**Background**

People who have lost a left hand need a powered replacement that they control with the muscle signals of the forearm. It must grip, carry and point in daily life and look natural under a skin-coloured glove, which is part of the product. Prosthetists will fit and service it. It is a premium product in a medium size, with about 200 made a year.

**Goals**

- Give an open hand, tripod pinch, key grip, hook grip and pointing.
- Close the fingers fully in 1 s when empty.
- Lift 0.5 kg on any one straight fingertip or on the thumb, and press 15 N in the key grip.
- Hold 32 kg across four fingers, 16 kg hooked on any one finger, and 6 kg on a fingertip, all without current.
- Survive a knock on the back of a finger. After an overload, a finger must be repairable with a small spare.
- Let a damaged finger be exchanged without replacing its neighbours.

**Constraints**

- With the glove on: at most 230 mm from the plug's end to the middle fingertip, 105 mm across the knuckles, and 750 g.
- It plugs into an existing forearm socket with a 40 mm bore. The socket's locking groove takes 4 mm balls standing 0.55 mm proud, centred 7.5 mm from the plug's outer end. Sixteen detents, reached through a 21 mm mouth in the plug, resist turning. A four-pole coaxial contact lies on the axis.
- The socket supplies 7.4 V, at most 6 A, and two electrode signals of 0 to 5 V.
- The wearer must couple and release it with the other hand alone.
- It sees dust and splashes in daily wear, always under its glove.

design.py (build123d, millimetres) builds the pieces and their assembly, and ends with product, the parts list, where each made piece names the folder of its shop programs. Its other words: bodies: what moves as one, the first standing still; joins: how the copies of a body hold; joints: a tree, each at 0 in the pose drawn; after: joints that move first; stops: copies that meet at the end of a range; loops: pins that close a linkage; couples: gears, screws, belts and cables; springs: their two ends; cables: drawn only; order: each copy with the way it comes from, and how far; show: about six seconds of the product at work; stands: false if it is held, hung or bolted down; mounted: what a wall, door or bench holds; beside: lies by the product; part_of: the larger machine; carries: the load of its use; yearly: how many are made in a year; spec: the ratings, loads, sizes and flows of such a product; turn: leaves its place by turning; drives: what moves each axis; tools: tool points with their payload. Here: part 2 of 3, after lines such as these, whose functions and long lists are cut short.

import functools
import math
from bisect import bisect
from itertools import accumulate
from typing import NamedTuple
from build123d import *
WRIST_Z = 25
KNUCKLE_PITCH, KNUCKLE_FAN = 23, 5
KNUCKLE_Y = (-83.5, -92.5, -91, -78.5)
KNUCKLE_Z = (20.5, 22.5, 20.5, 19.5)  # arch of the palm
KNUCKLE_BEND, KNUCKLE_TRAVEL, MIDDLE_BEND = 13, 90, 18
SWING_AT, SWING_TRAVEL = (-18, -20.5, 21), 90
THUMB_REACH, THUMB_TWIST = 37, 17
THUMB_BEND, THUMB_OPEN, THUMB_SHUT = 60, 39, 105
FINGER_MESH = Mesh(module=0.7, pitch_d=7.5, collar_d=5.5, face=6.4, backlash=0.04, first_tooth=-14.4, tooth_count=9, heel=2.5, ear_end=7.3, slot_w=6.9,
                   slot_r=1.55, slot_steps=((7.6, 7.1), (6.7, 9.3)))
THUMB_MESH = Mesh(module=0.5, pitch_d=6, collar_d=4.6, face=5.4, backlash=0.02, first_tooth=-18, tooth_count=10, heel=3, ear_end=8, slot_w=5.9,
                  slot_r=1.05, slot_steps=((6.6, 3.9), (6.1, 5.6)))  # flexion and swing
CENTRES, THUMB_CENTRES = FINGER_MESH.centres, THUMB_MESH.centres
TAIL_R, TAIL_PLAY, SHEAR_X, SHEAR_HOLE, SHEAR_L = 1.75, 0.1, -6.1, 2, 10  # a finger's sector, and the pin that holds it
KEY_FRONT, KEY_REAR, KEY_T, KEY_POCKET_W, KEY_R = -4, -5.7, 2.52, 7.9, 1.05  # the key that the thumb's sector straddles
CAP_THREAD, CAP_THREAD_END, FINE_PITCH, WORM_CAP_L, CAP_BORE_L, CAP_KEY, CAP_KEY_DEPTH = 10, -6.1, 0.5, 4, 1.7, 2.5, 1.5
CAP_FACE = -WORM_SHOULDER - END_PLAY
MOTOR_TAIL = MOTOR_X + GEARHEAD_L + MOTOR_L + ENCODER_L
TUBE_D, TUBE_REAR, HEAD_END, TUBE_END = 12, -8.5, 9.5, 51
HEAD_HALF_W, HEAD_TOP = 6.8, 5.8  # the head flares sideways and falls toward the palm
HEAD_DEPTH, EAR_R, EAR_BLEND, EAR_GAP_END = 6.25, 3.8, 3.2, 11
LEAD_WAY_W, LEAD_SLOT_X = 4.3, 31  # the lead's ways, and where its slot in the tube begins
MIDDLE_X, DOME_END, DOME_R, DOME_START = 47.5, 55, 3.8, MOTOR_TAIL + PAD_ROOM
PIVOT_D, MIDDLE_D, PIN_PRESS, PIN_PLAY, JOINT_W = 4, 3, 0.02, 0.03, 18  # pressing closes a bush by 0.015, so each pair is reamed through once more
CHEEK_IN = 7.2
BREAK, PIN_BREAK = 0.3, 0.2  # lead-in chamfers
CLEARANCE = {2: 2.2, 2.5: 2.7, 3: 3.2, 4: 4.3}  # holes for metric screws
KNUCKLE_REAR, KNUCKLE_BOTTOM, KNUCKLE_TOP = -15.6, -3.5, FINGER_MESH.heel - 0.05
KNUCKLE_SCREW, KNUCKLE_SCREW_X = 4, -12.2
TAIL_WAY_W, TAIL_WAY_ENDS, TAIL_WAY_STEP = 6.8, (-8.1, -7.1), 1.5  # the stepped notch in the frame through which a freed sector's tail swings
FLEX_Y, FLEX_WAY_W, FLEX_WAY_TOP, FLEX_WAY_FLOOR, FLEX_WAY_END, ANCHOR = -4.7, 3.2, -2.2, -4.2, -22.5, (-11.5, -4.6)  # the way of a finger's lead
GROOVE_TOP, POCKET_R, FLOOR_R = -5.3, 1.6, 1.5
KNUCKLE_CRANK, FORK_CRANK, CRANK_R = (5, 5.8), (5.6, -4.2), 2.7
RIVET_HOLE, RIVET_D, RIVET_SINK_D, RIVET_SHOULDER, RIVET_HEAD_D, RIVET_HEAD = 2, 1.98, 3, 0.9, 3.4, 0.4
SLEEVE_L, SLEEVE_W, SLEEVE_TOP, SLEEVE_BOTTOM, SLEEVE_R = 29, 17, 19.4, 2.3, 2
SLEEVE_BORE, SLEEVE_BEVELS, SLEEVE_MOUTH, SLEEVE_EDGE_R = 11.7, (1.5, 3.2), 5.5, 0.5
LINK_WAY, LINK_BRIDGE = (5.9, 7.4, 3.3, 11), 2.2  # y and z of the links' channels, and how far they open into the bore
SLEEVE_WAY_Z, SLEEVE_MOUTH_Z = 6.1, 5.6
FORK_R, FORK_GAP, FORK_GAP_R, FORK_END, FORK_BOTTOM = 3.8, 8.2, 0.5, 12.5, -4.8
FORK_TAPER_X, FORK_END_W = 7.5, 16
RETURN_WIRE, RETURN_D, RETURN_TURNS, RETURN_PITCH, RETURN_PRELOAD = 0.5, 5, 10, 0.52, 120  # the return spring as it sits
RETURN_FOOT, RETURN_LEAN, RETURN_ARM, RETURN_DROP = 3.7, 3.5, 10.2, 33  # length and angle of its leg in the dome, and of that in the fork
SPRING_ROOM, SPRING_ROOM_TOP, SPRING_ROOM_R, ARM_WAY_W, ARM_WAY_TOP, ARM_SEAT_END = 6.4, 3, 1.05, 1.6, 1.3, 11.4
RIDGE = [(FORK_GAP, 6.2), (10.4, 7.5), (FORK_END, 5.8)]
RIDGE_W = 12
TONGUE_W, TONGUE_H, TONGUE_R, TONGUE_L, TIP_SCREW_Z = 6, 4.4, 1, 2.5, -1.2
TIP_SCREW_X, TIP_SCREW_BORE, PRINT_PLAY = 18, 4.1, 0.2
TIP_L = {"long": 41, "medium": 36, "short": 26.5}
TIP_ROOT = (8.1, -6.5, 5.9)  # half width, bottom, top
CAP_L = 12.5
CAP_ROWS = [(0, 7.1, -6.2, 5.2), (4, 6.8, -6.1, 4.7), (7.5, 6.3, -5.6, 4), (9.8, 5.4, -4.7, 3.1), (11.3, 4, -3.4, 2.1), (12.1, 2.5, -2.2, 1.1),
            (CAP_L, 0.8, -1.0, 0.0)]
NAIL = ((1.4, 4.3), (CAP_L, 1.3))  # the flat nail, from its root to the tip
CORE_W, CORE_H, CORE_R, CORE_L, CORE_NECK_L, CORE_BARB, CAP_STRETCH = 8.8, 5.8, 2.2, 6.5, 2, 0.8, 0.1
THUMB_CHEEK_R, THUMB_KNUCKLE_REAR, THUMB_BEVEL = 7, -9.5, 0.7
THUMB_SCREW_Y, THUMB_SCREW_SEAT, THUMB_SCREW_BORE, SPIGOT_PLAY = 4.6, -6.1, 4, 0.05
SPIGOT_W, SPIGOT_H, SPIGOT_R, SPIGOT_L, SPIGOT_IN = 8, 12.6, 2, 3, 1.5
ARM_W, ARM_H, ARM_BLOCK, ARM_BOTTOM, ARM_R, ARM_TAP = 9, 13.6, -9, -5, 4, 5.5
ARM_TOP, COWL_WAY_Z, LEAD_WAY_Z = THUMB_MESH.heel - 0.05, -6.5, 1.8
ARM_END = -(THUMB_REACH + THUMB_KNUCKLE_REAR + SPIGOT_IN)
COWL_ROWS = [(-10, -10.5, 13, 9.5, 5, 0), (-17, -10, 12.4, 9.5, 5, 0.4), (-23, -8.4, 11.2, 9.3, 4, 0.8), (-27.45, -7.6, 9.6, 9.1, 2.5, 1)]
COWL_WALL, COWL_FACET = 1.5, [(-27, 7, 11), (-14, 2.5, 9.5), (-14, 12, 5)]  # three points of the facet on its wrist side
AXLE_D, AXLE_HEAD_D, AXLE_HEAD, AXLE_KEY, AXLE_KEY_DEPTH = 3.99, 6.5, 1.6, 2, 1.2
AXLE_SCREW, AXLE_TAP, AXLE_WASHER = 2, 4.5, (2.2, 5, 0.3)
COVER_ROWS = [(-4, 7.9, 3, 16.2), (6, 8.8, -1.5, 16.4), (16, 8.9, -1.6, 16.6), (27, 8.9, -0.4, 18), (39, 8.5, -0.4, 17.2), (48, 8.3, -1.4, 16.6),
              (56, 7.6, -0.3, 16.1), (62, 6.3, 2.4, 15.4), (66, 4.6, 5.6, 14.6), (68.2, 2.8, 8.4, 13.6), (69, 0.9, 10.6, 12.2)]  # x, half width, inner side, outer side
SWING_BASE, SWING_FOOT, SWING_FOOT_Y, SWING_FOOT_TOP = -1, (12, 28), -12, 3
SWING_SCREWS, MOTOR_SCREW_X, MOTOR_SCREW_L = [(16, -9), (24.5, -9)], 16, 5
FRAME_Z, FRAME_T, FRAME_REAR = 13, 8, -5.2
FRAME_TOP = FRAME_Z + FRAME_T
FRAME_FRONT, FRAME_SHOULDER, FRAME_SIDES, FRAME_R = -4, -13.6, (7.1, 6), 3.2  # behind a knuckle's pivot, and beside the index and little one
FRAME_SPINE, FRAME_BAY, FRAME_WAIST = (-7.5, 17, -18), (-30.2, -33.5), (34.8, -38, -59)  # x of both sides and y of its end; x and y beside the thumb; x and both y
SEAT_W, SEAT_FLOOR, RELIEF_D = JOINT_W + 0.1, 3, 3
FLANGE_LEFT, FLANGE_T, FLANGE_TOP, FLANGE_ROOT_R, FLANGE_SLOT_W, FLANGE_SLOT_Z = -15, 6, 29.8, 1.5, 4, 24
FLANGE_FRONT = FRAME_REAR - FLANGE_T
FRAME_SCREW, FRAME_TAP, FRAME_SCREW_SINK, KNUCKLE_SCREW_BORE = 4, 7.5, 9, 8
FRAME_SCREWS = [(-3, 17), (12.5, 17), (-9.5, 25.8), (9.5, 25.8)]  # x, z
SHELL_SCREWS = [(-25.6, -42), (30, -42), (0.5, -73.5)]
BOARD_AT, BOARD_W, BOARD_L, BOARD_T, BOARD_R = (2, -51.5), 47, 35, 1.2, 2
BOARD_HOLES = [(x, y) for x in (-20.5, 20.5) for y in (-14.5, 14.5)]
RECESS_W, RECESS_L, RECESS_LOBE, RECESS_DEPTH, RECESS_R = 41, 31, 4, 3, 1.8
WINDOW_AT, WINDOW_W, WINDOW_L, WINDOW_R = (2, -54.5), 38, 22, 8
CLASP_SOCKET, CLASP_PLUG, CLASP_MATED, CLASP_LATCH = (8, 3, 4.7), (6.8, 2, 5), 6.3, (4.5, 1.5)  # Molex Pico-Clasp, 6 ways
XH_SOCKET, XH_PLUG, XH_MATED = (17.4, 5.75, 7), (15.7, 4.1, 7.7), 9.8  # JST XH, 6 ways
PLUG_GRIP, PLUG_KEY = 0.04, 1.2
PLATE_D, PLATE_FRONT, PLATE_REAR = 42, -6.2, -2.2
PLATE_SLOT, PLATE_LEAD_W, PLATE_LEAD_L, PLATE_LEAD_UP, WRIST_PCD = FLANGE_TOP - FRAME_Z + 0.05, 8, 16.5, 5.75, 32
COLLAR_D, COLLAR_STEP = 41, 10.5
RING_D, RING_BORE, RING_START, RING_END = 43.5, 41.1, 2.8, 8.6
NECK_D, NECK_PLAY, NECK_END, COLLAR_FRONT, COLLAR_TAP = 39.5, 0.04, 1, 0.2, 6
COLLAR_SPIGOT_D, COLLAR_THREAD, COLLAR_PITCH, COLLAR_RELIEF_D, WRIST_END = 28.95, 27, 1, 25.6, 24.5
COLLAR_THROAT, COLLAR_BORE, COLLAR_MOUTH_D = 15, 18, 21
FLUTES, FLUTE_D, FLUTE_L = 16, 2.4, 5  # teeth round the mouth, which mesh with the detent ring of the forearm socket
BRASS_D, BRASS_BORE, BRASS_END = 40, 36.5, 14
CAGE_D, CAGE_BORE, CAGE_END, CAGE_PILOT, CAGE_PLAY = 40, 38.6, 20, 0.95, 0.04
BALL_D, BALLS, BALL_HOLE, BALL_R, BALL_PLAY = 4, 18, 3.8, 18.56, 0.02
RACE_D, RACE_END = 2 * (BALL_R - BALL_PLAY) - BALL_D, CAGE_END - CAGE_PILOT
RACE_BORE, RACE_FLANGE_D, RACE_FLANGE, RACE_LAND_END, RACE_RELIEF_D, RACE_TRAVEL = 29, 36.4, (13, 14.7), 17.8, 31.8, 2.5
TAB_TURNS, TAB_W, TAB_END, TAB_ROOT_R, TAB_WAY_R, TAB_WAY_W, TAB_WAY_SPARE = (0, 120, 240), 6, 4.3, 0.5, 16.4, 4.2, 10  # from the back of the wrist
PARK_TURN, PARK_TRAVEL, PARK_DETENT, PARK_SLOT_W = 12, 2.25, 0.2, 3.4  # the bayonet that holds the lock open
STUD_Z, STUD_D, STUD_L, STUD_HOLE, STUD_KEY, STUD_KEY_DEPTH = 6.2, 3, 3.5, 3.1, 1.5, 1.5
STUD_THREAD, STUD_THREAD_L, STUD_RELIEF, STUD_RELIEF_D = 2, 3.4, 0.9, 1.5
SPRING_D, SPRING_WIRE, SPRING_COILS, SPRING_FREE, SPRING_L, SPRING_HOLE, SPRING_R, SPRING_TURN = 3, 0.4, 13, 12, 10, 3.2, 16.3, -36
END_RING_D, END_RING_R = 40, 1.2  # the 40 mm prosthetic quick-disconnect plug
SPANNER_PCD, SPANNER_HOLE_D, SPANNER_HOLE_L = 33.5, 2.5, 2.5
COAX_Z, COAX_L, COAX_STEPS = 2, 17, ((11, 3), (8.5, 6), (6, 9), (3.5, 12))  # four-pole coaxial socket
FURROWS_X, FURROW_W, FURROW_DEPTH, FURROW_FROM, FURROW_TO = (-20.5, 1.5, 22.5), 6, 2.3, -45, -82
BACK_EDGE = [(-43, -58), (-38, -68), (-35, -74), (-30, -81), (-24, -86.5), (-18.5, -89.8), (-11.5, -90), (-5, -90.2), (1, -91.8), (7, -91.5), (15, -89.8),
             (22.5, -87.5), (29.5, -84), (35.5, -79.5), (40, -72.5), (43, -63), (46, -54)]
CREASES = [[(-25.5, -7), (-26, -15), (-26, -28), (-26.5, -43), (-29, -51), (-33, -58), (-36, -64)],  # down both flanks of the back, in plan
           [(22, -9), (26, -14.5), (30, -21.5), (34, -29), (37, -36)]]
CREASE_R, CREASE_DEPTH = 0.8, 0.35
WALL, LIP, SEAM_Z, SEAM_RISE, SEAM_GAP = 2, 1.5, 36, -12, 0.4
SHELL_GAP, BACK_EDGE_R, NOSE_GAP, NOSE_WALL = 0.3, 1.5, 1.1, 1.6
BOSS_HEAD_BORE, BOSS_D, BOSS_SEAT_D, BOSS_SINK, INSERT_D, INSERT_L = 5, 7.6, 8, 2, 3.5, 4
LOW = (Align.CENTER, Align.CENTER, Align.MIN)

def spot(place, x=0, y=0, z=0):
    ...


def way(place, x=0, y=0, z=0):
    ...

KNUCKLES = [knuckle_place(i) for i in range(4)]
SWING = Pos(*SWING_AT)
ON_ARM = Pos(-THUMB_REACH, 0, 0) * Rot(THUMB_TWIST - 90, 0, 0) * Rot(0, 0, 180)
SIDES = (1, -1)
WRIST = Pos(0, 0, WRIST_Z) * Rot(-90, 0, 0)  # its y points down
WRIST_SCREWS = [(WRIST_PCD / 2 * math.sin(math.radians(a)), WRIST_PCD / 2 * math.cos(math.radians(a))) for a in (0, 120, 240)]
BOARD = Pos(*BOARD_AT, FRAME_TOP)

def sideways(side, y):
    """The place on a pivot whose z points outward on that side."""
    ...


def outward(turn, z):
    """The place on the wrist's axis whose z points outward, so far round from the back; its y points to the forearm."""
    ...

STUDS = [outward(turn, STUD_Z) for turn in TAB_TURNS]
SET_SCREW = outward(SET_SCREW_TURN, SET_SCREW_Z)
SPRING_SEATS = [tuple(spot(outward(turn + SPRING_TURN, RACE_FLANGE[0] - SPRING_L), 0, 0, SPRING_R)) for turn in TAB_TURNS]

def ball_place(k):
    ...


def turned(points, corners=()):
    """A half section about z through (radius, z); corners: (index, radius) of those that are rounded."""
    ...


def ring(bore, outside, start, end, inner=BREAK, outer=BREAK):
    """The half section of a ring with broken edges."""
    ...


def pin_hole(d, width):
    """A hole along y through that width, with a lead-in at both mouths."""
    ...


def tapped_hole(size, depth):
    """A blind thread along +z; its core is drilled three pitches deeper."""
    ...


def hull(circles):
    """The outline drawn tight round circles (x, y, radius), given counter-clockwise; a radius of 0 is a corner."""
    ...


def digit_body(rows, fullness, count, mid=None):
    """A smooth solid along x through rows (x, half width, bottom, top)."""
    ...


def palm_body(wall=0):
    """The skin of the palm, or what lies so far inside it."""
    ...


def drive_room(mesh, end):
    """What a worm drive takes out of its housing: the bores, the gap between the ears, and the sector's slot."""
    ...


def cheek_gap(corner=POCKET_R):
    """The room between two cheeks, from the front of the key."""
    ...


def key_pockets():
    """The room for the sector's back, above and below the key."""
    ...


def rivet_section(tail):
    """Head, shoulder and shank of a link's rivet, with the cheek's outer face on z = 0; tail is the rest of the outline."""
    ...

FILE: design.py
def make_link_rivet():
    """Its head keeps the link on its shoulder, which seats inside the fork's cheek; its tail is peened flush into the countersink."""
    with BuildPart() as rivet:
        revolve(rivet_section([(RIVET_D / 2, (RIVET_D - RIVET_SINK_D) / 2), (RIVET_SINK_D / 2, 0), (0, 0)]), Axis.Z)
    return rivet.part


RETURN_BEND = 360 * RETURN_TURNS + 90 - RETURN_LEAN + RETURN_DROP + MIDDLE_BEND
RETURN_L = RETURN_PITCH * RETURN_BEND / 360
RETURN_LEGS = [Rot(0, 0, 90 - RETURN_LEAN) * Pos(0, RETURN_D / 2, RETURN_L / 2) * Rot(0, -90, 0),  # each leg runs along its place's z
               Rot(0, 0, -RETURN_DROP - MIDDLE_BEND) * Pos(0, RETURN_D / 2, -RETURN_L / 2) * Rot(0, 90, 0)]
RETURN_TIPS = [spot(leg, 0, 0, length) for leg, length in zip(RETURN_LEGS, (RETURN_FOOT, RETURN_ARM))]


def make_return_spring():
    """Round the middle pin; it straightens the end segment and keeps the links taut, with 7 N mm straight and 13 N mm shut."""
    with BuildPart() as spring:
        Cylinder((RETURN_D + RETURN_WIRE) / 2, RETURN_L + RETURN_WIRE)
        Hole((RETURN_D - RETURN_WIRE) / 2)
        for leg, length in zip(RETURN_LEGS, (RETURN_FOOT, RETURN_ARM)):
            with Locations(leg):
                Cylinder(RETURN_WIRE / 2 - 0.01, length, align=LOW)
    return spring.part


def make_sleeve():
    """Soft grip round the tube; it hides both links and the motor's lead."""
    end, shoulder = HEAD_END + SLEEVE_L, CENTRES - 1
    with BuildPart() as sleeve:
        with BuildSketch(Plane.YZ.offset(HEAD_END)) as shape:
            with Locations((0, shoulder)):
                Ellipse(SLEEVE_W / 2, SLEEVE_TOP - shoulder)
                Rectangle(SLEEVE_W, SLEEVE_W, align=(Align.CENTER, Align.MIN), mode=Mode.INTERSECT)
                Rectangle(SLEEVE_W, shoulder - SLEEVE_BOTTOM, align=(Align.CENTER, Align.MAX))
            fillet(shape.vertices().group_by(Axis.Y)[0], SLEEVE_R)
        extrude(amount=SLEEVE_L)
        fillet([e for face in sleeve.faces().filter_by(Axis.X) for e in face.edges()], SLEEVE_EDGE_R)
        with BuildSketch(Plane.YZ.offset(HEAD_END)):
            with Locations((0, CENTRES)):
                Circle(SLEEVE_BORE / 2)
            with Locations(*[(side * (LINK_WAY[0] + LINK_WAY[1]) / 2, LINK_WAY[2]) for side in SIDES]):
                RectangleRounded(LINK_WAY[1] - LINK_WAY[0], LINK_WAY[3] - LINK_WAY[2], 0.5, align=(Align.CENTER, Align.MIN))
            with Locations((0, LINK_WAY[3] - LINK_BRIDGE)):
                Rectangle(TUBE_D + 1, LINK_BRIDGE, align=(Align.CENTER, Align.MIN))
            with Locations((0, SLEEVE_WAY_Z)):
                Rectangle(FLEX_WAY_W, CENTRES - SLEEVE_WAY_Z, align=(Align.CENTER, Align.MIN))
        extrude(amount=SLEEVE_L, mode=Mode.SUBTRACT)
        with BuildSketch(Plane.XZ):
            for x, inward, bevel in zip((HEAD_END, end), SIDES, SLEEVE_BEVELS):
                Polygon(*[(x, SLEEVE_BOTTOM), (x + inward * bevel, SLEEVE_BOTTOM), (x, SLEEVE_BOTTOM + bevel)][::inward], align=None)
        extrude(amount=SLEEVE_W, both=True, mode=Mode.SUBTRACT)
        with Locations((HEAD_END, 0, SLEEVE_MOUTH_Z)):
            Box(SLEEVE_MOUTH, TUBE_D, LINK_WAY[3] - 1 - SLEEVE_MOUTH_Z, align=(Align.MIN, Align.CENTER, Align.MIN), mode=Mode.SUBTRACT)
    return sleeve.part


def fork_outline():
    return hull([(0, 0, FORK_R), (*FORK_CRANK, CRANK_R), (FORK_END, FORK_BOTTOM, 0), (FORK_END, FORK_R, 0)])


def tongue_outline(play=0):
    with BuildSketch(Plane.YZ.offset(FORK_END), mode=Mode.PRIVATE) as tongue:
        with Locations((0, TIP_SCREW_Z)):
            RectangleRounded(TONGUE_W + play, TONGUE_H + play, TONGUE_R)
    return tongue.sketch


def arm_seat():
    """The groove under whose end the return spring's long leg bears."""
    drop, r = math.radians(RETURN_DROP), (RETURN_D + RETURN_WIRE) / 2
    top = r / math.cos(drop) - FORK_GAP * math.tan(drop)
    with BuildSketch(Plane.YZ.offset(FORK_GAP), mode=Mode.PRIVATE) as seat:
        with Locations((RETURN_L / 2, top - FORK_R)):
            SlotOverall(2 * FORK_R, ARM_WAY_W, rotation=90)
    return seat.sketch


def make_fork():
    """Root of the end segment, with the cross ridge; the links pull on its rivets."""
    with BuildPart() as fork:
        extrude(Plane.XZ * fork_outline(), JOINT_W / 2, both=True)
        with BuildSketch(Plane.XZ):
            Polygon((FORK_END, 0), *RIDGE[::-1], (FORK_GAP, 0), align=None)
        extrude(amount=RIDGE_W / 2, both=True)
        with BuildSketch():
            with Locations((FORK_GAP, 0)):
                RectangleRounded(JOINT_W, 2 * CHEEK_IN, FORK_GAP_R, align=(Align.MAX, Align.CENTER))
            for side in SIDES:
                Polygon(*[(FORK_TAPER_X, side * JOINT_W / 2), (FORK_END, side * FORK_END_W / 2), (FORK_END, side * JOINT_W / 2)][::side], align=None)
        extrude(amount=JOINT_W, both=True, mode=Mode.SUBTRACT)
        extrude(tongue_outline(), TONGUE_L)
        add(pin_hole(MIDDLE_D - PIN_PRESS, JOINT_W), mode=Mode.SUBTRACT)
        with Locations(*[Pos(FORK_CRANK[0], 0, FORK_CRANK[1]) * sideways(side, JOINT_W / 2) for side in SIDES]):
            CounterSinkHole(RIVET_HOLE / 2, RIVET_SINK_D / 2, JOINT_W / 2, 90)
        extrude(arm_seat(), ARM_SEAT_END - FORK_GAP, mode=Mode.SUBTRACT)
        with Locations((FORK_END, 0, TIP_SCREW_Z)):
            Cylinder(2 / 2, FORK_END, rotation=(0, 90, 0), mode=Mode.SUBTRACT)
    return fork.part


def cap_core(start, less=0):
    """The core that a finger cap is pulled over, barbed all round; the cap's cavity is smaller by so much a side."""
    def outline(x, grow):
        with BuildSketch(Plane.YZ.offset(start + x), mode=Mode.PRIVATE) as shape:
            with Locations((0, TIP_SCREW_Z)):
                RectangleRounded(CORE_W + 2 * (grow - less), CORE_H + 2 * (grow - less), CORE_R + grow - less)
        return shape.sketch

    with BuildPart(mode=Mode.PRIVATE) as core:
        extrude(outline(0, 0), CORE_NECK_L)
        loft([outline(CORE_NECK_L, CORE_BARB), outline(CORE_L, -0.1)])
    return core.part


def end_segment(length):
    start = length - CAP_L
    with BuildPart() as segment:
        add(digit_body([(FORK_END, *TIP_ROOT), (start, *CAP_ROWS[0][1:])], 2.7, 2))
        add(cap_core(start))
        extrude(tongue_outline(PRINT_PLAY), TONGUE_L + PRINT_PLAY, mode=Mode.SUBTRACT)
        with Locations(Plane.YZ.offset(length)):
            with Locations((0, TIP_SCREW_Z)):
                CounterBoreHole((CLEARANCE[2] + PRINT_PLAY) / 2, TIP_SCREW_BORE / 2, length - TIP_SCREW_X)
    return segment.part


def make_long_end_segment():
    return end_segment(TIP_L["long"])


def make_medium_end_segment():
    return end_segment(TIP_L["medium"])


def make_short_end_segment():
    return end_segment(TIP_L["short"])


def cap_skin():
    (x0, z0), (x1, z1) = NAIL
    with BuildPart(mode=Mode.PRIVATE) as skin:
        add(digit_body(CAP_ROWS, 2.7, 14))
        with BuildSketch(Plane.XZ):
            Polygon((x0, z0), (x1 + 1, z1 + (z1 - z0) / (x1 - x0)), (x1 + 1, z0 + 2), (x0 - 2, z0 + 2), align=None)
        extrude(amount=JOINT_W, both=True, mode=Mode.SUBTRACT)
    return skin.part


def make_finger_cap():
    with BuildPart() as cap:
        add(cap_skin())
        add(cap_core(0, CAP_STRETCH), mode=Mode.SUBTRACT)
    return cap.part


# ================================================================ thumb
def thumb_knuckle_outline():
    return hull([(THUMB_KNUCKLE_REAR, -THUMB_CHEEK_R, 0), (0, 0, THUMB_CHEEK_R), (THUMB_KNUCKLE_REAR, THUMB_CHEEK_R, 0)])


def spigot_outline(play=0):
    """The arm's spigot at its end face, in the arm's coordinates."""
    with BuildSketch(Plane.YZ.offset(ARM_END), mode=Mode.PRIVATE) as spigot:
        RectangleRounded(SPIGOT_W + play, SPIGOT_H + play, SPIGOT_R, rotation=THUMB_TWIST)
    return spigot.sketch


def spigot_seat():
    with BuildSketch(Plane.YZ.offset(THUMB_KNUCKLE_REAR), mode=Mode.PRIVATE) as seat:
        RectangleRounded(SPIGOT_H + SPIGOT_PLAY, SPIGOT_W + SPIGOT_PLAY, SPIGOT_R)
    return seat.sketch


ARM_TAPS = [spot(ON_ARM, THUMB_KNUCKLE_REAR + SPIGOT_IN, side * THUMB_SCREW_Y, 0) for side in SIDES]


def make_thumb_knuckle():
    with BuildPart() as knuckle:
        extrude(Plane.XZ * thumb_knuckle_outline(), JOINT_W / 2, both=True)
        chamfer([e for cheek in knuckle.faces().filter_by(Axis.Y) for e in cheek.edges() if e.center().X > THUMB_KNUCKLE_REAR + 1], THUMB_BEVEL)
        extrude(cheek_gap(FLOOR_R), JOINT_W, both=True, mode=Mode.SUBTRACT)
        extrude(key_pockets(), KEY_FRONT - KEY_REAR, mode=Mode.SUBTRACT)
        with Locations((0, 0, -THUMB_CHEEK_R)):
            Box(-2 * THUMB_KNUCKLE_REAR, LEAD_WAY_W, GROOVE_TOP + THUMB_CHEEK_R, align=LOW, mode=Mode.SUBTRACT)
        extrude(spigot_seat(), SPIGOT_IN, mode=Mode.SUBTRACT)
        with Locations(Plane.YZ.offset(KEY_FRONT)):
            with Locations((THUMB_SCREW_Y, 0), (-THUMB_SCREW_Y, 0)):
                CounterBoreHole(CLEARANCE[2] / 2, THUMB_SCREW_BORE / 2, KEY_FRONT - THUMB_SCREW_SEAT)
        add(pin_hole(PIVOT_D + PIN_PRESS, JOINT_W), mode=Mode.SUBTRACT)
    return knuckle.part


def make_thumb_axle():
    """Hardened and ground, domed head on z = 0; a screw and washer at its far end hold it."""
    r, head = AXLE_D / 2, AXLE_HEAD_D / 2
    with BuildPart() as axle:
        revolve(turned([(0, -JOINT_W), (r - 0.2, -JOINT_W), (r, 0.2 - JOINT_W), (r, 0), (head, 0), (head, AXLE_HEAD), (0, AXLE_HEAD)], [(5, AXLE_HEAD - 0.3)]),
                Axis.Z)
        with BuildSketch(Plane.XY.offset(AXLE_HEAD)):
            RegularPolygon(AXLE_KEY / 2, 6, major_radius=False)
        extrude(amount=-AXLE_KEY_DEPTH, mode=Mode.SUBTRACT)
        with Locations((0, 0, -JOINT_W)):
            add(tapped_hole(AXLE_SCREW, AXLE_TAP), mode=Mode.SUBTRACT)
    return axle.part


def arm_outline():
    """The arm from the side: low under the swing housing, full height toward the thumb."""
    rise = ARM_BLOCK - 6
    with BuildSketch(mode=Mode.PRIVATE) as outline:
        add(hull([(ARM_BLOCK, ARM_BOTTOM, 0), (KEY_FRONT, ARM_BOTTOM, 0), (0, 0, ARM_R), (ARM_BLOCK, ARM_R, 0)]))
        Polygon((ARM_END, -ARM_H / 2), (rise, -ARM_H / 2), (ARM_BLOCK, ARM_BOTTOM), (ARM_BLOCK, ARM_R), (rise, ARM_H / 2), (ARM_END, ARM_H / 2), align=None)
        fillet([v for v in outline.vertices() if abs(v.X - ARM_BLOCK) < 1e-3], 4)
    return outline.sketch


def arm_plan():
    with BuildSketch(mode=Mode.PRIVATE) as plan:
        with Locations((ARM_BLOCK, 0)):
            Rectangle(JOINT_W, JOINT_W, align=(Align.MIN, Align.CENTER))
        with Locations((ARM_END + SPIGOT_L, 0)):
            Rectangle(-ARM_END, ARM_W, align=(Align.MIN, Align.CENTER))
    return plan.sketch


def make_thumb_arm():
    """Swings about the palm's long axis; the swing drive's sector sits on its key."""
    with BuildPart() as arm:
        extrude(Plane.XZ * arm_outline(), JOINT_W / 2, both=True)
        extrude(arm_plan(), JOINT_W, both=True, mode=Mode.INTERSECT)
        with BuildPart(mode=Mode.PRIVATE) as spigot:
            extrude(spigot_outline(), SPIGOT_L)
            Box(3 * THUMB_REACH, ARM_W, ARM_H, mode=Mode.INTERSECT)
        add(spigot.part)
        extrude(cheek_gap(), JOINT_W, both=True, mode=Mode.SUBTRACT)
        extrude(key_pockets(), KEY_FRONT - KEY_REAR, mode=Mode.SUBTRACT)
        with Locations((0, 0, ARM_TOP)):
            Box(-2 * ARM_BLOCK, 2 * CHEEK_IN, JOINT_W, align=LOW, mode=Mode.SUBTRACT)
        add(pin_hole(PIVOT_D - PIN_PRESS, JOINT_W), mode=Mode.SUBTRACT)
        with Locations(*[Plane(at, z_dir=(1, 0, 0)) for at in ARM_TAPS]):
            add(tapped_hole(2, ARM_TAP), mode=Mode.SUBTRACT)
    return arm.part


def cowl_body(rows, wall=0):
    with BuildPart(mode=Mode.PRIVATE) as body:
        for x, y0, y1, half_h, corner, share in rows:
            with BuildSketch(Plane.YZ.offset(x)):
                with Locations(((y0 + y1) / 2, 0)):
                    RectangleRounded(y1 - y0 - 2 * wall, 2 * (half_h - wall), corner - wall, rotation=share * THUMB_TWIST)
        loft()
        a, b, c = map(Vector, COWL_FACET)
        split(bisect_by=Plane(a, z_dir=(b - a).cross(c - a)).offset(-wall), keep=Keep.BOTTOM)
    return body.part


def make_thumb_cowl():
    """Fairs the arm into the palm; caught between the arm's shoulder and the thumb knuckle."""
    with BuildPart() as cowl:
        add(cowl_body(COWL_ROWS))
        add(cowl_body([(COWL_ROWS[0][0] + 0.5, *COWL_ROWS[0][1:]), *COWL_ROWS[1:3]], COWL_WALL), mode=Mode.SUBTRACT)
        with Locations((ARM_END + SPIGOT_L - 0.05, 0, 0)):
            Box(-ARM_END, ARM_W + 0.3, ARM_H + 0.3, align=(Align.MIN, Align.CENTER, Align.CENTER), mode=Mode.SUBTRACT)
        extrude(spigot_outline(0.3), SPIGOT_L, mode=Mode.SUBTRACT)
        with Locations(ON_ARM * Pos(THUMB_KNUCKLE_REAR, 0, COWL_WAY_Z)):
            Box(JOINT_W, LEAD_WAY_W, -COWL_WAY_Z, align=LOW, mode=Mode.SUBTRACT)
    return cowl.part


def cover_skin():
    return digit_body(COVER_ROWS, 2.4, 24, lambda low, high: min(max(THUMB_CENTRES - 0.5, low + 0.45 * (high - low)), high - 0.4 * (high - low)))


def cover_core():
    """What the tube, its head and the lead take out of the thumb's cover."""
    r, mouth = SLEEVE_BORE / 2, HEAD_END + SLEEVE_MOUTH + 1
    with BuildPart(mode=Mode.PRIVATE) as bore:
        revolve(turned([(0, HEAD_END), (r, HEAD_END), (r, DOME_END), (0, DOME_END)], [(2, DOME_R)]), Axis.Z)
    with BuildPart(mode=Mode.PRIVATE) as core:
        add(THUMB_MESH.on_motor * bore.part)
        with BuildSketch(Plane.YZ.offset(HEAD_END)):
            with Locations((0, THUMB_CENTRES)):
                Ellipse(HEAD_HALF_W, TUBE_D / 2)
                Rectangle(2 * HEAD_HALF_W, 2 * THUMB_CENTRES, align=(Align.CENTER, Align.MAX))
        extrude(amount=-2 * HEAD_END)
        with BuildSketch(Plane.XZ):
            Polygon((HEAD_END - 1, THUMB_CENTRES), (HEAD_END - 1, -5), (mouth, LEAD_WAY_Z), (MOTOR_TAIL, LEAD_WAY_Z), (MOTOR_TAIL, THUMB_CENTRES), align=None)
        extrude(amount=LEAD_WAY_W / 2, both=True)
    return core.part


def cover_notch():
    """The room that the thumb's knuckle sweeps, from the side."""
    clear = THUMB_CHEEK_R + 0.5
    polar = lambda radius, angle: Vector(radius * math.cos(math.radians(angle)), radius * math.sin(math.radians(angle)))
    back, front = polar(clear, 90 + THUMB_OPEN), polar(clear, THUMB_SHUT - 90)
    with BuildSketch(Plane.XZ, mode=Mode.PRIVATE) as notch:
        Circle(clear)
        Polygon(front, (0, 0), back, back + polar(JOINT_W, 180 + THUMB_OPEN), front + polar(JOINT_W, 180 + THUMB_SHUT), align=None)
    return notch.sketch


def make_thumb_cover():
    with BuildPart() as cover:
        add(cover_skin())
        add(cover_core(), mode=Mode.SUBTRACT)
        extrude(cover_notch(), JOINT_W, both=True, mode=Mode.SUBTRACT)
    return cover.part


def swing_housing_outline():
    (start, end), top = SWING_FOOT, THUMB_CENTRES + TUBE_D / 2
    with BuildSketch(mode=Mode.PRIVATE) as outline:
        add(hull([(0, 0, EAR_R), (start - 2, SWING_BASE, 0), (start, SWING_BASE, 0), (start, top, 0), (-EAR_R, top, 0)]))
        Polygon((TUBE_REAR, THUMB_MESH.heel), (start, THUMB_MESH.heel), (start, SWING_BASE), (end, SWING_BASE), (end, top), (TUBE_REAR, top), align=None)
    return outline.sketch


def make_swing_housing():
    """The sixth drive's housing, screwed across the frame; a set screw from below keeps the motor in."""
    start, end = SWING_FOOT
    with BuildPart() as housing:
        extrude(Plane.XZ * swing_housing_outline(), TUBE_D / 2, both=True)
        with Locations((start, 0, SWING_BASE)):
            Box(end - start, -SWING_FOOT_Y, SWING_FOOT_TOP - SWING_BASE, align=(Align.MIN, Align.MAX, Align.MIN))
        add(drive_room(THUMB_MESH, end), mode=Mode.SUBTRACT)
        with Locations(*SWING_SCREWS):
            Cylinder(CLEARANCE[2.5] / 2, JOINT_W, mode=Mode.SUBTRACT)
        with Locations((MOTOR_SCREW_X, 0, SWING_BASE)):
            Cylinder(3 / 2, THUMB_CENTRES - SWING_BASE, align=LOW, mode=Mode.SUBTRACT)  # M3
    return housing.part


# ================================================================ palm
def plan(place, x, y):
    at = spot(place, x, y, 0)
    return at.X, at.Y


def front_line(grow, sides):
    """The front edge from the index to the little finger, which steps back beside the middle and ring knuckles; grow moves it outward."""
    ahead, half = FRAME_FRONT + grow, JOINT_W / 2
    index, middle, ring, little = KNUCKLES

    def step(front, rear, y):
        back = (spot(front, ahead, y) - spot(rear, ahead)).dot(way(rear, 1)) / math.cos(math.radians(KNUCKLE_FAN))
        return [plan(front, ahead, y), plan(front, ahead - back, y)]

    return [plan(index, ahead, -sides[0]), *step(middle, index, -half - grow)[::-1], plan(middle, ahead, half), plan(ring, ahead, -half),
            *step(ring, little, half + grow), plan(little, ahead, sides[1])]


def frame_outline():
    (spine_left, spine_right, spine_end), (bay_x, bay_y), (waist, waist_from, waist_to) = FRAME_SPINE, FRAME_BAY, FRAME_WAIST
    index_rear, little_rear = plan(KNUCKLES[0], FRAME_SHOULDER, -FRAME_SIDES[0]), plan(KNUCKLES[3], FRAME_SHOULDER, FRAME_SIDES[1])
    front = front_line(0, FRAME_SIDES)
    corners = [(FLANGE_LEFT, FRAME_REAR), (FLANGE_LEFT, FLANGE_FRONT), (spine_left, FLANGE_FRONT), (spine_left, bay_y), (bay_x, bay_y), (bay_x, waist_to),
               index_rear, *front, little_rear, (waist, waist_to), (waist, waist_from), (spine_right, spine_end), (spine_right, FRAME_REAR)]
    with BuildSketch(mode=Mode.PRIVATE) as outline:
        Polygon(*corners, align=None)
        inward = [b for a, b, c in zip(corners[-1:] + corners, corners, corners[1:] + corners[:1])
                  if (b[0] - a[0]) * (c[1] - b[1]) < (b[1] - a[1]) * (c[0] - b[0])]
        for corner in inward:
            fillet(outline.vertices().sort_by_distance((*corner, 0))[0], FRAME_R)
    return outline.sketch

def recess_outline():
    """Clears the board's leads, and leaves a lobe under each of its screws."""
    with BuildSketch(Plane.XY.offset(FRAME_TOP), mode=Mode.PRIVATE) as recess:
        with Locations(BOARD_AT):
            Rectangle(RECESS_W, RECESS_L - 2 * RECESS_LOBE)
            Rectangle(RECESS_W - 2 * RECESS_LOBE, RECESS_L)
        fillet(recess.vertices(), RECESS_R)
    return recess.sketch


def window_outline():
    with BuildSketch(mode=Mode.PRIVATE) as window:
        with Locations(WINDOW_AT):
            RectangleRounded(WINDOW_W, WINDOW_L, WINDOW_R)
    return window.sketch


def frame_side():
    """The frame from the side: the plate, and the flange that stands up behind it."""
    front = min(KNUCKLE_Y)
    with BuildSketch(Plane.YZ, mode=Mode.PRIVATE) as side:
        Polygon((front, FRAME_Z), (FRAME_REAR, FRAME_Z), (FRAME_REAR, FLANGE_TOP), (FLANGE_FRONT, FLANGE_TOP), (FLANGE_FRONT, FRAME_TOP), (front, FRAME_TOP),
                align=None)
        fillet(side.vertices().sort_by_distance((FLANGE_FRONT, FRAME_TOP, 0))[0], FLANGE_ROOT_R)
    return side.sketch


SEAT_RELIEFS = [(KNUCKLE_REAR + 1, side * (SEAT_W / 2 - 1)) for side in SIDES]
SEAT_Z = [z + KNUCKLE_BOTTOM for z in KNUCKLE_Z]
FRAME_TAPS = [Plane((x, FRAME_REAR, z), z_dir=(0, -1, 0)) for x, z in FRAME_SCREWS]


def knuckle_seat(i):
    """Locates a knuckle by its sides and rear."""
    with BuildSketch(Plane(KNUCKLES[i] * Pos(0, 0, KNUCKLE_BOTTOM)), mode=Mode.PRIVATE) as seat:
        with Locations((KNUCKLE_REAR, 0)):
            Rectangle(-KNUCKLE_REAR, SEAT_W, align=(Align.MIN, Align.CENTER))
        with Locations(*SEAT_RELIEFS):
            Circle(RELIEF_D / 2)
    return seat.sketch


def flex_way(i):
    """The floor on which a finger's lead runs under its knuckle, and on which its loop rolls behind it."""
    with BuildSketch(Plane(KNUCKLES[i] * Pos(0, 0, FLEX_WAY_FLOOR)), mode=Mode.PRIVATE) as floor:
        with Locations((FLEX_WAY_END, FLEX_Y)):
            SlotOverall(-FLEX_WAY_END, FLEX_WAY_W, align=(Align.MIN, Align.CENTER))
    return floor.sketch


def tail_way(i):
    """The upper and the lower step of the notch under a sector's tail, each at its top."""
    steps = []
    for end, top in zip(TAIL_WAY_ENDS, (KNUCKLE_BOTTOM, KNUCKLE_BOTTOM - TAIL_WAY_STEP)):
        with BuildSketch(Plane(KNUCKLES[i] * Pos(0, 0, top)), mode=Mode.PRIVATE) as notch:
            with Locations((end, 0)):
                RectangleRounded(-end, TAIL_WAY_W, POCKET_R, align=(Align.MIN, Align.CENTER))
        steps.append(notch.sketch)
    return steps


def housing_seat():
    with BuildSketch(Plane(SWING * Pos(SWING_FOOT[1] + 2, SWING_FOOT_Y - 0.05, SWING_BASE)), mode=Mode.PRIVATE) as seat:
        RectangleRounded(SWING_FOOT[1], TUBE_D / 2 - SWING_FOOT_Y + 0.1, POCKET_R, align=(Align.MAX, Align.MIN))
    return seat.sketch


def make_frame():
    """Carries all drives; its flange takes the hand's bending moment to the wrist plate, on two rows of screws."""
    with BuildPart() as frame:
        extrude(Plane.XY.offset(FRAME_Z) * frame_outline(), FLANGE_TOP - FRAME_Z, dir=(0, 0, 1))
        extrude(frame_side(), BOARD_W, both=True, mode=Mode.INTERSECT)
        with Locations((0, FLANGE_FRONT, FLANGE_SLOT_Z)):
            Box(FLANGE_SLOT_W, 2 * FLANGE_T, FLANGE_TOP, align=LOW, mode=Mode.SUBTRACT)
        extrude(recess_outline(), -RECESS_DEPTH, mode=Mode.SUBTRACT)
        extrude(window_outline(), FRAME_TOP, mode=Mode.SUBTRACT)
        for i, knuckle in enumerate(KNUCKLES):
            extrude(knuckle_seat(i), FRAME_T, mode=Mode.SUBTRACT)
            extrude(flex_way(i), FRAME_T, mode=Mode.SUBTRACT)
            for notch, depth in zip(tail_way(i), (TAIL_WAY_STEP, FRAME_T)):
                extrude(notch, -depth, mode=Mode.SUBTRACT)
            sink = SEAT_Z[i] - SEAT_FLOOR - FRAME_Z
            with Locations((*plan(knuckle, KNUCKLE_SCREW_X, 0), FRAME_Z)):
                Cylinder(CLEARANCE[KNUCKLE_SCREW] / 2, FRAME_T, align=LOW, mode=Mode.SUBTRACT)
                if sink > 0:
                    Cylinder(KNUCKLE_SCREW_BORE / 2, sink, align=LOW, mode=Mode.SUBTRACT)
        extrude(housing_seat(), FRAME_T, mode=Mode.SUBTRACT)
        with Locations(*[(*plan(SWING, *at), FRAME_Z) for at in SWING_SCREWS]):
            Cylinder(2.5 / 2, FRAME_T, align=LOW, mode=Mode.SUBTRACT)  # M2.5
        with Locations(*[(*plan(BOARD, *at), FRAME_Z) for at in BOARD_HOLES]):
            Cylinder(2 / 2, FRAME_T, align=LOW, mode=Mode.SUBTRACT)  # M2
        with Locations(*[(*at, FRAME_Z) for at in SHELL_SCREWS]):
            Cylinder(CLEARANCE[2.5] / 2, FRAME_T, align=LOW, mode=Mode.SUBTRACT)
            Cylinder(BOSS_SEAT_D / 2, BOSS_SINK, align=LOW, mode=Mode.SUBTRACT)
        with Locations(*FRAME_TAPS):
            add(tapped_hole(FRAME_SCREW, FRAME_TAP), mode=Mode.SUBTRACT)
    return frame.part


def below_seam(lift=0):
    """All that lies under the seam of the two shells, which dips to the wrist's axis."""
    with BuildPart(mode=Mode.PRIVATE) as below:
        with BuildSketch(Plane.YZ):
            with BuildLine():
                Spline((SEAM_RISE, SEAM_Z + lift), (-WALL - 1, WRIST_Z + 1 + lift), tangents=((1, 0), (1, -0.6)))
                Polyline((-WALL - 1, WRIST_Z + 1 + lift), (-WALL, WRIST_Z + 0.4 + lift), (10, WRIST_Z + 0.4 + lift), (10, -10), (-110, -10),
                         (-110, SEAM_Z + lift), (SEAM_RISE, SEAM_Z + lift))
            make_face()
        extrude(amount=60, both=True)
    return below.part


def behind(edge, curved):
    """The upright prism from the wrist to a front edge."""
    with BuildPart(mode=Mode.PRIVATE) as prism:
        with BuildSketch(Plane.XY.offset(-5)):
            with BuildLine():
                (Spline if curved else Polyline)(*edge)
                Polyline(edge[-1], (60, edge[-1][1]), (60, 5), (-60, 5), (-60, edge[0][1]), edge[0])
            make_face()
        extrude(amount=65, dir=(0, 0, 1))
    return prism.part


def shell_room(wall, edge, curved):
    with BuildPart(mode=Mode.PRIVATE) as room:
        add(palm_body(wall))
        add(behind(edge, curved), mode=Mode.INTERSECT)
        with Locations((0, -WALL, 0)):
            Box(120, 20, 120, align=(Align.CENTER, Align.MIN, Align.CENTER), mode=Mode.SUBTRACT)
    return room.part


def wrist_opening():
    with BuildPart(mode=Mode.PRIVATE) as opening:
        with Locations(WRIST):
            Cylinder(NECK_D / 2 + 0.2, 2 * WALL + 1)
    return opening.part


def head_sweep():
    """The room that a finger's head takes as it swings."""
    reach = math.hypot(TUBE_REAR, CENTRES + HEAD_TOP) + 0.5
    with BuildPart(mode=Mode.PRIVATE) as swept:
        with BuildSketch(Plane.YZ.offset(CAP_FACE - WORM_CAP_L - 0.6)) as arch:
            Rectangle(2 * (HEAD_HALF_W + 0.5), reach, align=(Align.CENTER, Align.MIN))
            fillet(arch.vertices().group_by(Axis.Y)[-1], 5.5)
        extrude(amount=2 * HEAD_END)
    return swept.part


def crease(line):
    """A fine groove in the skin over that line, which fades out at both ends."""
    spots = [max(palm_body().find_intersection_points(Axis((*at, 0), (0, 0, 1))), key=lambda hit: hit[0].Z) for at in line]
    depths = [-CREASE_DEPTH, *[CREASE_DEPTH] * (len(line) - 2), -CREASE_DEPTH]
    with BuildPart(mode=Mode.PRIVATE) as groove:
        with BuildLine():
            path = Spline(*[at + normal * (CREASE_R - depth) for (at, normal), depth in zip(spots, depths)])
        with BuildSketch(Plane(path @ 0, z_dir=path % 0, x_dir=(path % 0).cross(Vector(0, 0, 1)).cross(path % 0))):
            Circle(CREASE_R)
        sweep()
    return groove.part


def make_back_shell():
    inner_edge = [(x - 0.04 * x, y + WALL * 0.8) for x, y in BACK_EDGE]
    with BuildPart() as shell:
        add(palm_body())
        add(behind(BACK_EDGE, True), mode=Mode.INTERSECT)
        fillet([e for e in shell.edges() if (e @ 0.5).Y < FURROW_TO and (e @ 0.5).Z > SEAM_Z], BACK_EDGE_R)
        add(below_seam(SEAM_GAP), mode=Mode.SUBTRACT)
        with BuildPart(mode=Mode.SUBTRACT):  # rebate for the palm shell's lip
            add(shell_room(WALL / 2 - 0.1, [(-50, -60), (50, -60)], False))
            add(below_seam(LIP + SEAM_GAP), mode=Mode.INTERSECT)
        with BuildPart(mode=Mode.SUBTRACT):
            add(shell_room(WALL, inner_edge, True))
            with Locations(*[(*at, 0) for at in SHELL_SCREWS]):
                Cylinder(BOSS_D / 2, 60, align=LOW, mode=Mode.SUBTRACT)
        with Locations(*[(*at, FRAME_TOP) for at in SHELL_SCREWS]):
            Cylinder(BOSS_D / 2, SEAM_Z + LIP + 0.5 - FRAME_TOP, align=LOW)
            Cylinder(INSERT_D / 2, INSERT_L + 1.5, align=LOW, mode=Mode.SUBTRACT)
        add(wrist_opening(), mode=Mode.SUBTRACT)
        with Locations(*KNUCKLES):
            add(head_sweep(), mode=Mode.SUBTRACT)
        for line in CREASES:
            add(crease(line), mode=Mode.SUBTRACT)
    return shell.part


def make_palm_shell():
    edge = lambda grow: front_line(grow, (JOINT_W, JOINT_W))
    with BuildPart() as shell:
        add(palm_body())
        add(behind(edge(NOSE_GAP + NOSE_WALL), False), mode=Mode.INTERSECT)
        add(below_seam(), mode=Mode.INTERSECT)
        with BuildPart():  # lip
            add(shell_room(WALL / 2 + 0.1, [(-50, -59.5), (50, -59.5)], False))
            add(below_seam(LIP), mode=Mode.INTERSECT)
        with BuildPart(mode=Mode.SUBTRACT):
            add(shell_room(WALL, edge(NOSE_GAP), False))
            with Locations(*[(*at, -1) for at in SHELL_SCREWS]):
                Cylinder(BOSS_D / 2, FRAME_Z + BOSS_SINK + 1, align=LOW, mode=Mode.SUBTRACT)
        with Locations(*[(*at, 0) for at in SHELL_SCREWS]):
            Cylinder(BOSS_HEAD_BORE / 2, FRAME_Z, align=LOW, mode=Mode.SUBTRACT)
            Cylinder((CLEARANCE[2.5] + PRINT_PLAY) / 2, FRAME_TOP, align=LOW, mode=Mode.SUBTRACT)
        add(wrist_opening(), mode=Mode.SUBTRACT)
        beside = [KNUCKLES[0] * Pos(0, -JOINT_W / 2, 0), KNUCKLES[3] * Pos(0, JOINT_W / 2, 0)]
        with Locations(*[k * Pos(KNUCKLE_REAR - SHELL_GAP, 0, KNUCKLE_BOTTOM - SHELL_GAP) for k in KNUCKLES + beside]):
            Box(30, JOINT_W + 2 * SHELL_GAP, 40, align=(Align.MIN, Align.CENTER, Align.MIN), mode=Mode.SUBTRACT)
        with Locations(*[k * Pos(FRAME_FRONT, FLEX_Y, FLEX_WAY_FLOOR - SHELL_GAP) for k in KNUCKLES]):
            Box(-FRAME_FRONT, FLEX_WAY_W + 2 * SHELL_GAP, FRAME_T, align=(Align.MIN, Align.CENTER, Align.MIN), mode=Mode.SUBTRACT)
        with Locations(*KNUCKLES):  # the way of a freed sector's tail
            Cylinder(TAIL_R - SHEAR_X + SHELL_GAP, FINGER_MESH.face + 2 * SHELL_GAP, rotation=(90, 0, 0), mode=Mode.SUBTRACT)
        root = COWL_ROWS[0]
        with BuildSketch(Plane.XY.offset(-1)):  # the thumb's slot
            with Locations((SWING_AT[0] + root[3] + 1.2, SWING_AT[1] + (root[1] + root[2]) / 2)):
                RectangleRounded(50, root[2] - root[1] + 1.2, 3, align=(Align.MAX, Align.CENTER))
        extrude(amount=50, mode=Mode.SUBTRACT)
    return shell.part


def make_board():
    with BuildPart() as board:
        with BuildSketch():
            RectangleRounded(BOARD_W, BOARD_L, BOARD_R)
            with Locations(*BOARD_HOLES):
                Circle(CLEARANCE[2] / 2, mode=Mode.SUBTRACT)
        extrude(amount=BOARD_T)
    return board.part


def socket(size, plug, mated):
    with BuildPart() as part:
        Box(*size, align=LOW)
        with Locations((0, 0, mated - plug[2])):
            Box(*plug, align=LOW, mode=Mode.SUBTRACT)
            with Locations((0, plug[1] / 2, 0)):
                Box(PLUG_KEY + 0.1, size[1], plug[2], align=(Align.CENTER, Align.MIN, Align.MIN), mode=Mode.SUBTRACT)
    return part.part


def keyed_plug(plug, mated):
    with BuildPart() as part:
        with Locations((0, 0, mated - plug[2])):
            Box(plug[0] + PLUG_GRIP, *plug[1:], align=LOW)
            with Locations((0, plug[1] / 2, 0)):
                Box(PLUG_KEY, 0.5, plug[2], align=(Align.CENTER, Align.MIN, Align.MIN))
    return part.part


def make_motor_socket():
    """With the hood in which the plug's latch catches."""
    with BuildPart() as part:
        add(socket(CLASP_SOCKET, CLASP_PLUG, CLASP_MATED))
        with Locations((0, CLASP_SOCKET[1] / 2, 0)):
            Box(*CLASP_LATCH, CLASP_SOCKET[2], align=(Align.CENTER, Align.MIN, Align.MIN))
    return part.part


def make_motor_plug():
    return keyed_plug(CLASP_PLUG, CLASP_MATED)


def make_supply_socket():
    return socket(XH_SOCKET, XH_PLUG, XH_MATED)


def make_supply_plug():
    return keyed_plug(XH_PLUG, XH_MATED)


# ================================================================ wrist
FRAME_DOWN = WRIST_Z - (FRAME_Z + FLANGE_TOP) / 2
PLATE_SCREWS = [(x, WRIST_Z - z) for x, z in FRAME_SCREWS]


def plate_lead_hole():
    """Passes the wrist lead's plug."""
    with BuildSketch(mode=Mode.PRIVATE) as hole:
        with Locations((0, -PLATE_LEAD_UP)):
            SlotOverall(PLATE_LEAD_L, PLATE_LEAD_W, rotation=90)
    return hole.sketch


def make_wrist_plate():
    """Joins the frame's flange to the collar; the shells close round its neck, which centres the collar."""
    r, neck = PLATE_D / 2, (NECK_D - NECK_PLAY) / 2
    with BuildPart() as plate:
        revolve(turned([(0, PLATE_FRONT), (r, PLATE_FRONT), (r, PLATE_REAR), (neck, PLATE_REAR), (neck, NECK_END - BREAK), (neck - BREAK, NECK_END),
                        (0, NECK_END)]), Axis.Z)
        with Locations((0, FRAME_DOWN, PLATE_FRONT)):
            Box(PLATE_D, PLATE_SLOT, FRAME_REAR - PLATE_FRONT, align=LOW, mode=Mode.SUBTRACT)
        with Locations((0, 0, NECK_END)):
            with Locations(*PLATE_SCREWS):
                CounterSinkHole(CLEARANCE[FRAME_SCREW] / 2, FRAME_SCREW_SINK / 2, counter_sink_angle=90)
            with Locations(*WRIST_SCREWS):
                Hole(CLEARANCE[3] / 2)
        extrude(plate_lead_hole(), PLATE_FRONT, both=True, mode=Mode.SUBTRACT)
    return plate.part


def flutes():
    with BuildSketch(Plane.XY.offset(WRIST_END), mode=Mode.PRIVATE) as teeth:
        with PolarLocations(COLLAR_MOUTH_D / 2, FLUTES):
            Circle(FLUTE_D / 2)
    return teeth.sketch


def tab_ways():
    """The ways of the race's tabs through the collar, long enough for the bayonet's turn."""
    with BuildSketch(mode=Mode.PRIVATE) as ways:
        for turn in TAB_TURNS:
            with BuildLine(mode=Mode.PRIVATE):
                middle = CenterArc((0, 0), TAB_WAY_R, turn - 90 - TAB_WAY_SPARE, PARK_TURN + 2 * TAB_WAY_SPARE)
            SlotArc(middle, TAB_WAY_W)
    return ways.sketch


def park_slot(turn):
    """The bayonet slot of one screw of the ring, seen from outside: toward the hand, sideways, and back into a detent."""
    half, play = (COLLAR_D + 2 * TAB_WAY_R + TAB_WAY_W) / 4 * math.tan(math.radians(PARK_TURN / 2)), (PARK_SLOT_W - STUD_D) / 2
    parked = -PARK_TRAVEL - play
    across = parked - PARK_DETENT
    with BuildSketch(Plane(outward(turn + PARK_TURN / 2, STUD_Z) * Pos(0, 0, TAB_WAY_R + 1)), mode=Mode.PRIVATE) as slot:
        SlotCenterPoint((-half, across / 2), (-half, 0), PARK_SLOT_W)
        SlotCenterPoint((0, across), (half, across), PARK_SLOT_W)
        with Locations((half, parked)):
            Circle(PARK_SLOT_W / 2)
    return slot.sketch


def make_wrist_collar():
    """Body of the plug; the teeth in its mouth carry the torque about the forearm."""
    neck, r, spigot = NECK_D / 2, COLLAR_D / 2, COLLAR_SPIGOT_D / 2
    thread, bore, mouth = COLLAR_THREAD / 2, COLLAR_BORE / 2, COLLAR_MOUTH_D / 2
    with BuildPart() as collar:
        revolve(turned([(COLLAR_THROAT / 2, NECK_END), (neck, NECK_END), (neck, COLLAR_FRONT + PIN_BREAK), (neck + PIN_BREAK, COLLAR_FRONT),
                        (r - PIN_BREAK, COLLAR_FRONT), (r, COLLAR_FRONT + PIN_BREAK), (r, COLLAR_STEP - BREAK),
                        (r - BREAK, COLLAR_STEP), (spigot, COLLAR_STEP), (spigot, RACE_END - BREAK), (spigot - BREAK, RACE_END),
                        (COLLAR_RELIEF_D / 2, RACE_END), (COLLAR_RELIEF_D / 2, RACE_END + 2), (thread, RACE_END + 2), (thread, WRIST_END - 0.7),
                        (thread - 0.7, WRIST_END), (mouth + 0.5, WRIST_END), (mouth, WRIST_END - 0.5), (mouth, WRIST_END - FLUTE_L),
                        (bore + 0.5, WRIST_END - FLUTE_L), (bore, COAX_Z + COAX_L), (bore, COAX_Z), (COLLAR_THROAT / 2, COAX_Z)]), Axis.Z)
        extrude(flutes(), -FLUTE_L, mode=Mode.SUBTRACT)
        extrude(tab_ways(), COLLAR_STEP + BREAK, mode=Mode.SUBTRACT)
        for turn in TAB_TURNS:
            extrude(park_slot(turn), TAB_WAY_W, mode=Mode.SUBTRACT)
        with Locations(*SPRING_SEATS):
            Cylinder(SPRING_HOLE / 2, SPRING_L, align=LOW, mode=Mode.SUBTRACT)
        with Locations(*[(*at, NECK_END) for at in WRIST_SCREWS]):
            add(tapped_hole(3, COLLAR_TAP), mode=Mode.SUBTRACT)
        with Locations(SET_SCREW):
            Cylinder(3 / 2, COLLAR_D, align=LOW, mode=Mode.SUBTRACT)
    return collar.part


def make_brass_ring():
    bore, r, pilot = BRASS_BORE / 2, BRASS_D / 2, CAGE_BORE / 2 - CAGE_PLAY
    with BuildPart() as brass:
        revolve(turned([(bore + 0.5, COLLAR_STEP), (r - 0.8, COLLAR_STEP), (r, COLLAR_STEP + 0.8), (r, BRASS_END), (pilot, BRASS_END),
                        (pilot, BRASS_END + CAGE_PILOT), (bore, BRASS_END + CAGE_PILOT), (bore, COLLAR_STEP + 0.5)]), Axis.Z)
    return brass.part


def tab_outlines():
    with BuildSketch(mode=Mode.PRIVATE) as tabs:
        with Locations(*[Rot(0, 0, turn) for turn in TAB_TURNS]):
            Rectangle(TAB_W, RACE_FLANGE_D, align=(Align.CENTER, Align.MAX))
    return tabs.sketch


def make_ball_race():
    """The lock, greased: its land holds the balls out; drawn toward the hand by its three tabs, it lets them sink flush, and its ramp cams them out again."""
    bore, flange, land, relief = RACE_BORE / 2, RACE_FLANGE_D / 2, RACE_D / 2, RACE_RELIEF_D / 2
    with BuildPart() as race:
        revolve(turned([(bore, TAB_END), (flange, TAB_END), (flange, RACE_FLANGE[1]), (land, RACE_FLANGE[1]), (land, RACE_LAND_END),
                        (relief, RACE_LAND_END + land - relief), (relief, RACE_END), (bore, RACE_END)]), Axis.Z)
        with BuildSketch():
            Circle(RACE_FLANGE_D)
            add(tab_outlines(), mode=Mode.SUBTRACT)
        extrude(amount=RACE_FLANGE[0], mode=Mode.SUBTRACT)
        fillet([e for e in race.edges().filter_by(GeomType.LINE) if abs((e @ 0).Z - RACE_FLANGE[0]) + abs((e @ 1).Z - RACE_FLANGE[0]) < 1e-3], TAB_ROOT_R)
        with Locations(*STUDS):
            Cylinder(STUD_THREAD / 2, RACE_FLANGE_D, align=LOW, mode=Mode.SUBTRACT)
    return race.part


def make_release_ring():
    """Knurled; pinched from any side and drawn toward the hand, it frees the plug. Turned there, it stays open while the hand is plugged in."""
    with BuildPart() as release:
        revolve(ring(RING_BORE, RING_D, RING_START, RING_END, PIN_BREAK, BREAK), Axis.Z)
        with Locations(*STUDS):
            Cylinder(STUD_HOLE / 2, RING_D, align=LOW, mode=Mode.SUBTRACT)
    return release.part


def make_release_screw():
    """Screwed into a tab of the race up to its shoulder at z = 0; it passes the collar's bayonet slot and ends flush in the ring."""
    major, relief, r = STUD_THREAD / 2, STUD_RELIEF_D / 2, STUD_D / 2
    with BuildPart() as stud:
        revolve(turned([(0, -STUD_THREAD_L), (major - BREAK, -STUD_THREAD_L), (major, BREAK - STUD_THREAD_L), (major, -STUD_RELIEF), (relief, -STUD_RELIEF),
                        (relief, 0), (r, 0), (r, STUD_L - PIN_BREAK), (r - PIN_BREAK, STUD_L), (0, STUD_L)]), Axis.Z)
        with BuildSketch(Plane.XY.offset(STUD_L)):
            RegularPolygon(STUD_KEY / 2, 6, major_radius=False)
        extrude(amount=-STUD_KEY_DEPTH, mode=Mode.SUBTRACT)
    return stud.part


def make_lock_spring():
    with BuildPart() as spring:
        Cylinder(SPRING_D / 2, SPRING_L, align=LOW)
        Hole(SPRING_D / 2 - SPRING_WIRE)
    return spring.part


def make_ball_cage():
    """Its holes are smaller than the balls, which stand 0.55 proud of the plug, in the forearm socket's groove."""
    with BuildPart() as cage:
        with Locations((0, 0, BRASS_END + CAGE_PLAY)):
            Cylinder(CAGE_D / 2, CAGE_END - BRASS_END - 2 * CAGE_PLAY, align=LOW)
        Hole(CAGE_BORE / 2)
        with Locations(*[ball_place(k) * Rot(90, 0, 0) for k in range(BALLS)]):
            Cylinder(BALL_HOLE / 2, BALL_D, align=LOW, mode=Mode.SUBTRACT)
    return cage.part


def make_end_ring():
    """Screws onto the collar up to its shoulder; the race stops against it."""
    thread, r, pilot, start = COLLAR_THREAD / 2, END_RING_D / 2, CAGE_BORE / 2 - CAGE_PLAY, RACE_END
    with BuildPart() as end:
        revolve(turned([(thread, start), (pilot, start), (pilot, CAGE_END), (r - BREAK, CAGE_END), (r, CAGE_END + BREAK), (r, WRIST_END), (thread, WRIST_END)],
                       [(5, END_RING_R)]), Axis.Z)
        with Locations(*[(side * SPANNER_PCD / 2, 0, WRIST_END) for side in SIDES]):
            Hole(SPANNER_HOLE_D / 2, SPANNER_HOLE_L)
    return end.part


def make_coaxial_socket():
    with BuildPart() as coax:
        with Locations((0, 0, COAX_Z)):
            Cylinder(COLLAR_BORE / 2 - 0.03, COAX_L, align=LOW)
        chamfer(coax.edges().filter_by(GeomType.CIRCLE), BREAK)
        with Locations((0, 0, COAX_Z + COAX_L)):
            for d, depth in COAX_STEPS:
                Hole(d / 2, depth)
    return coax.part
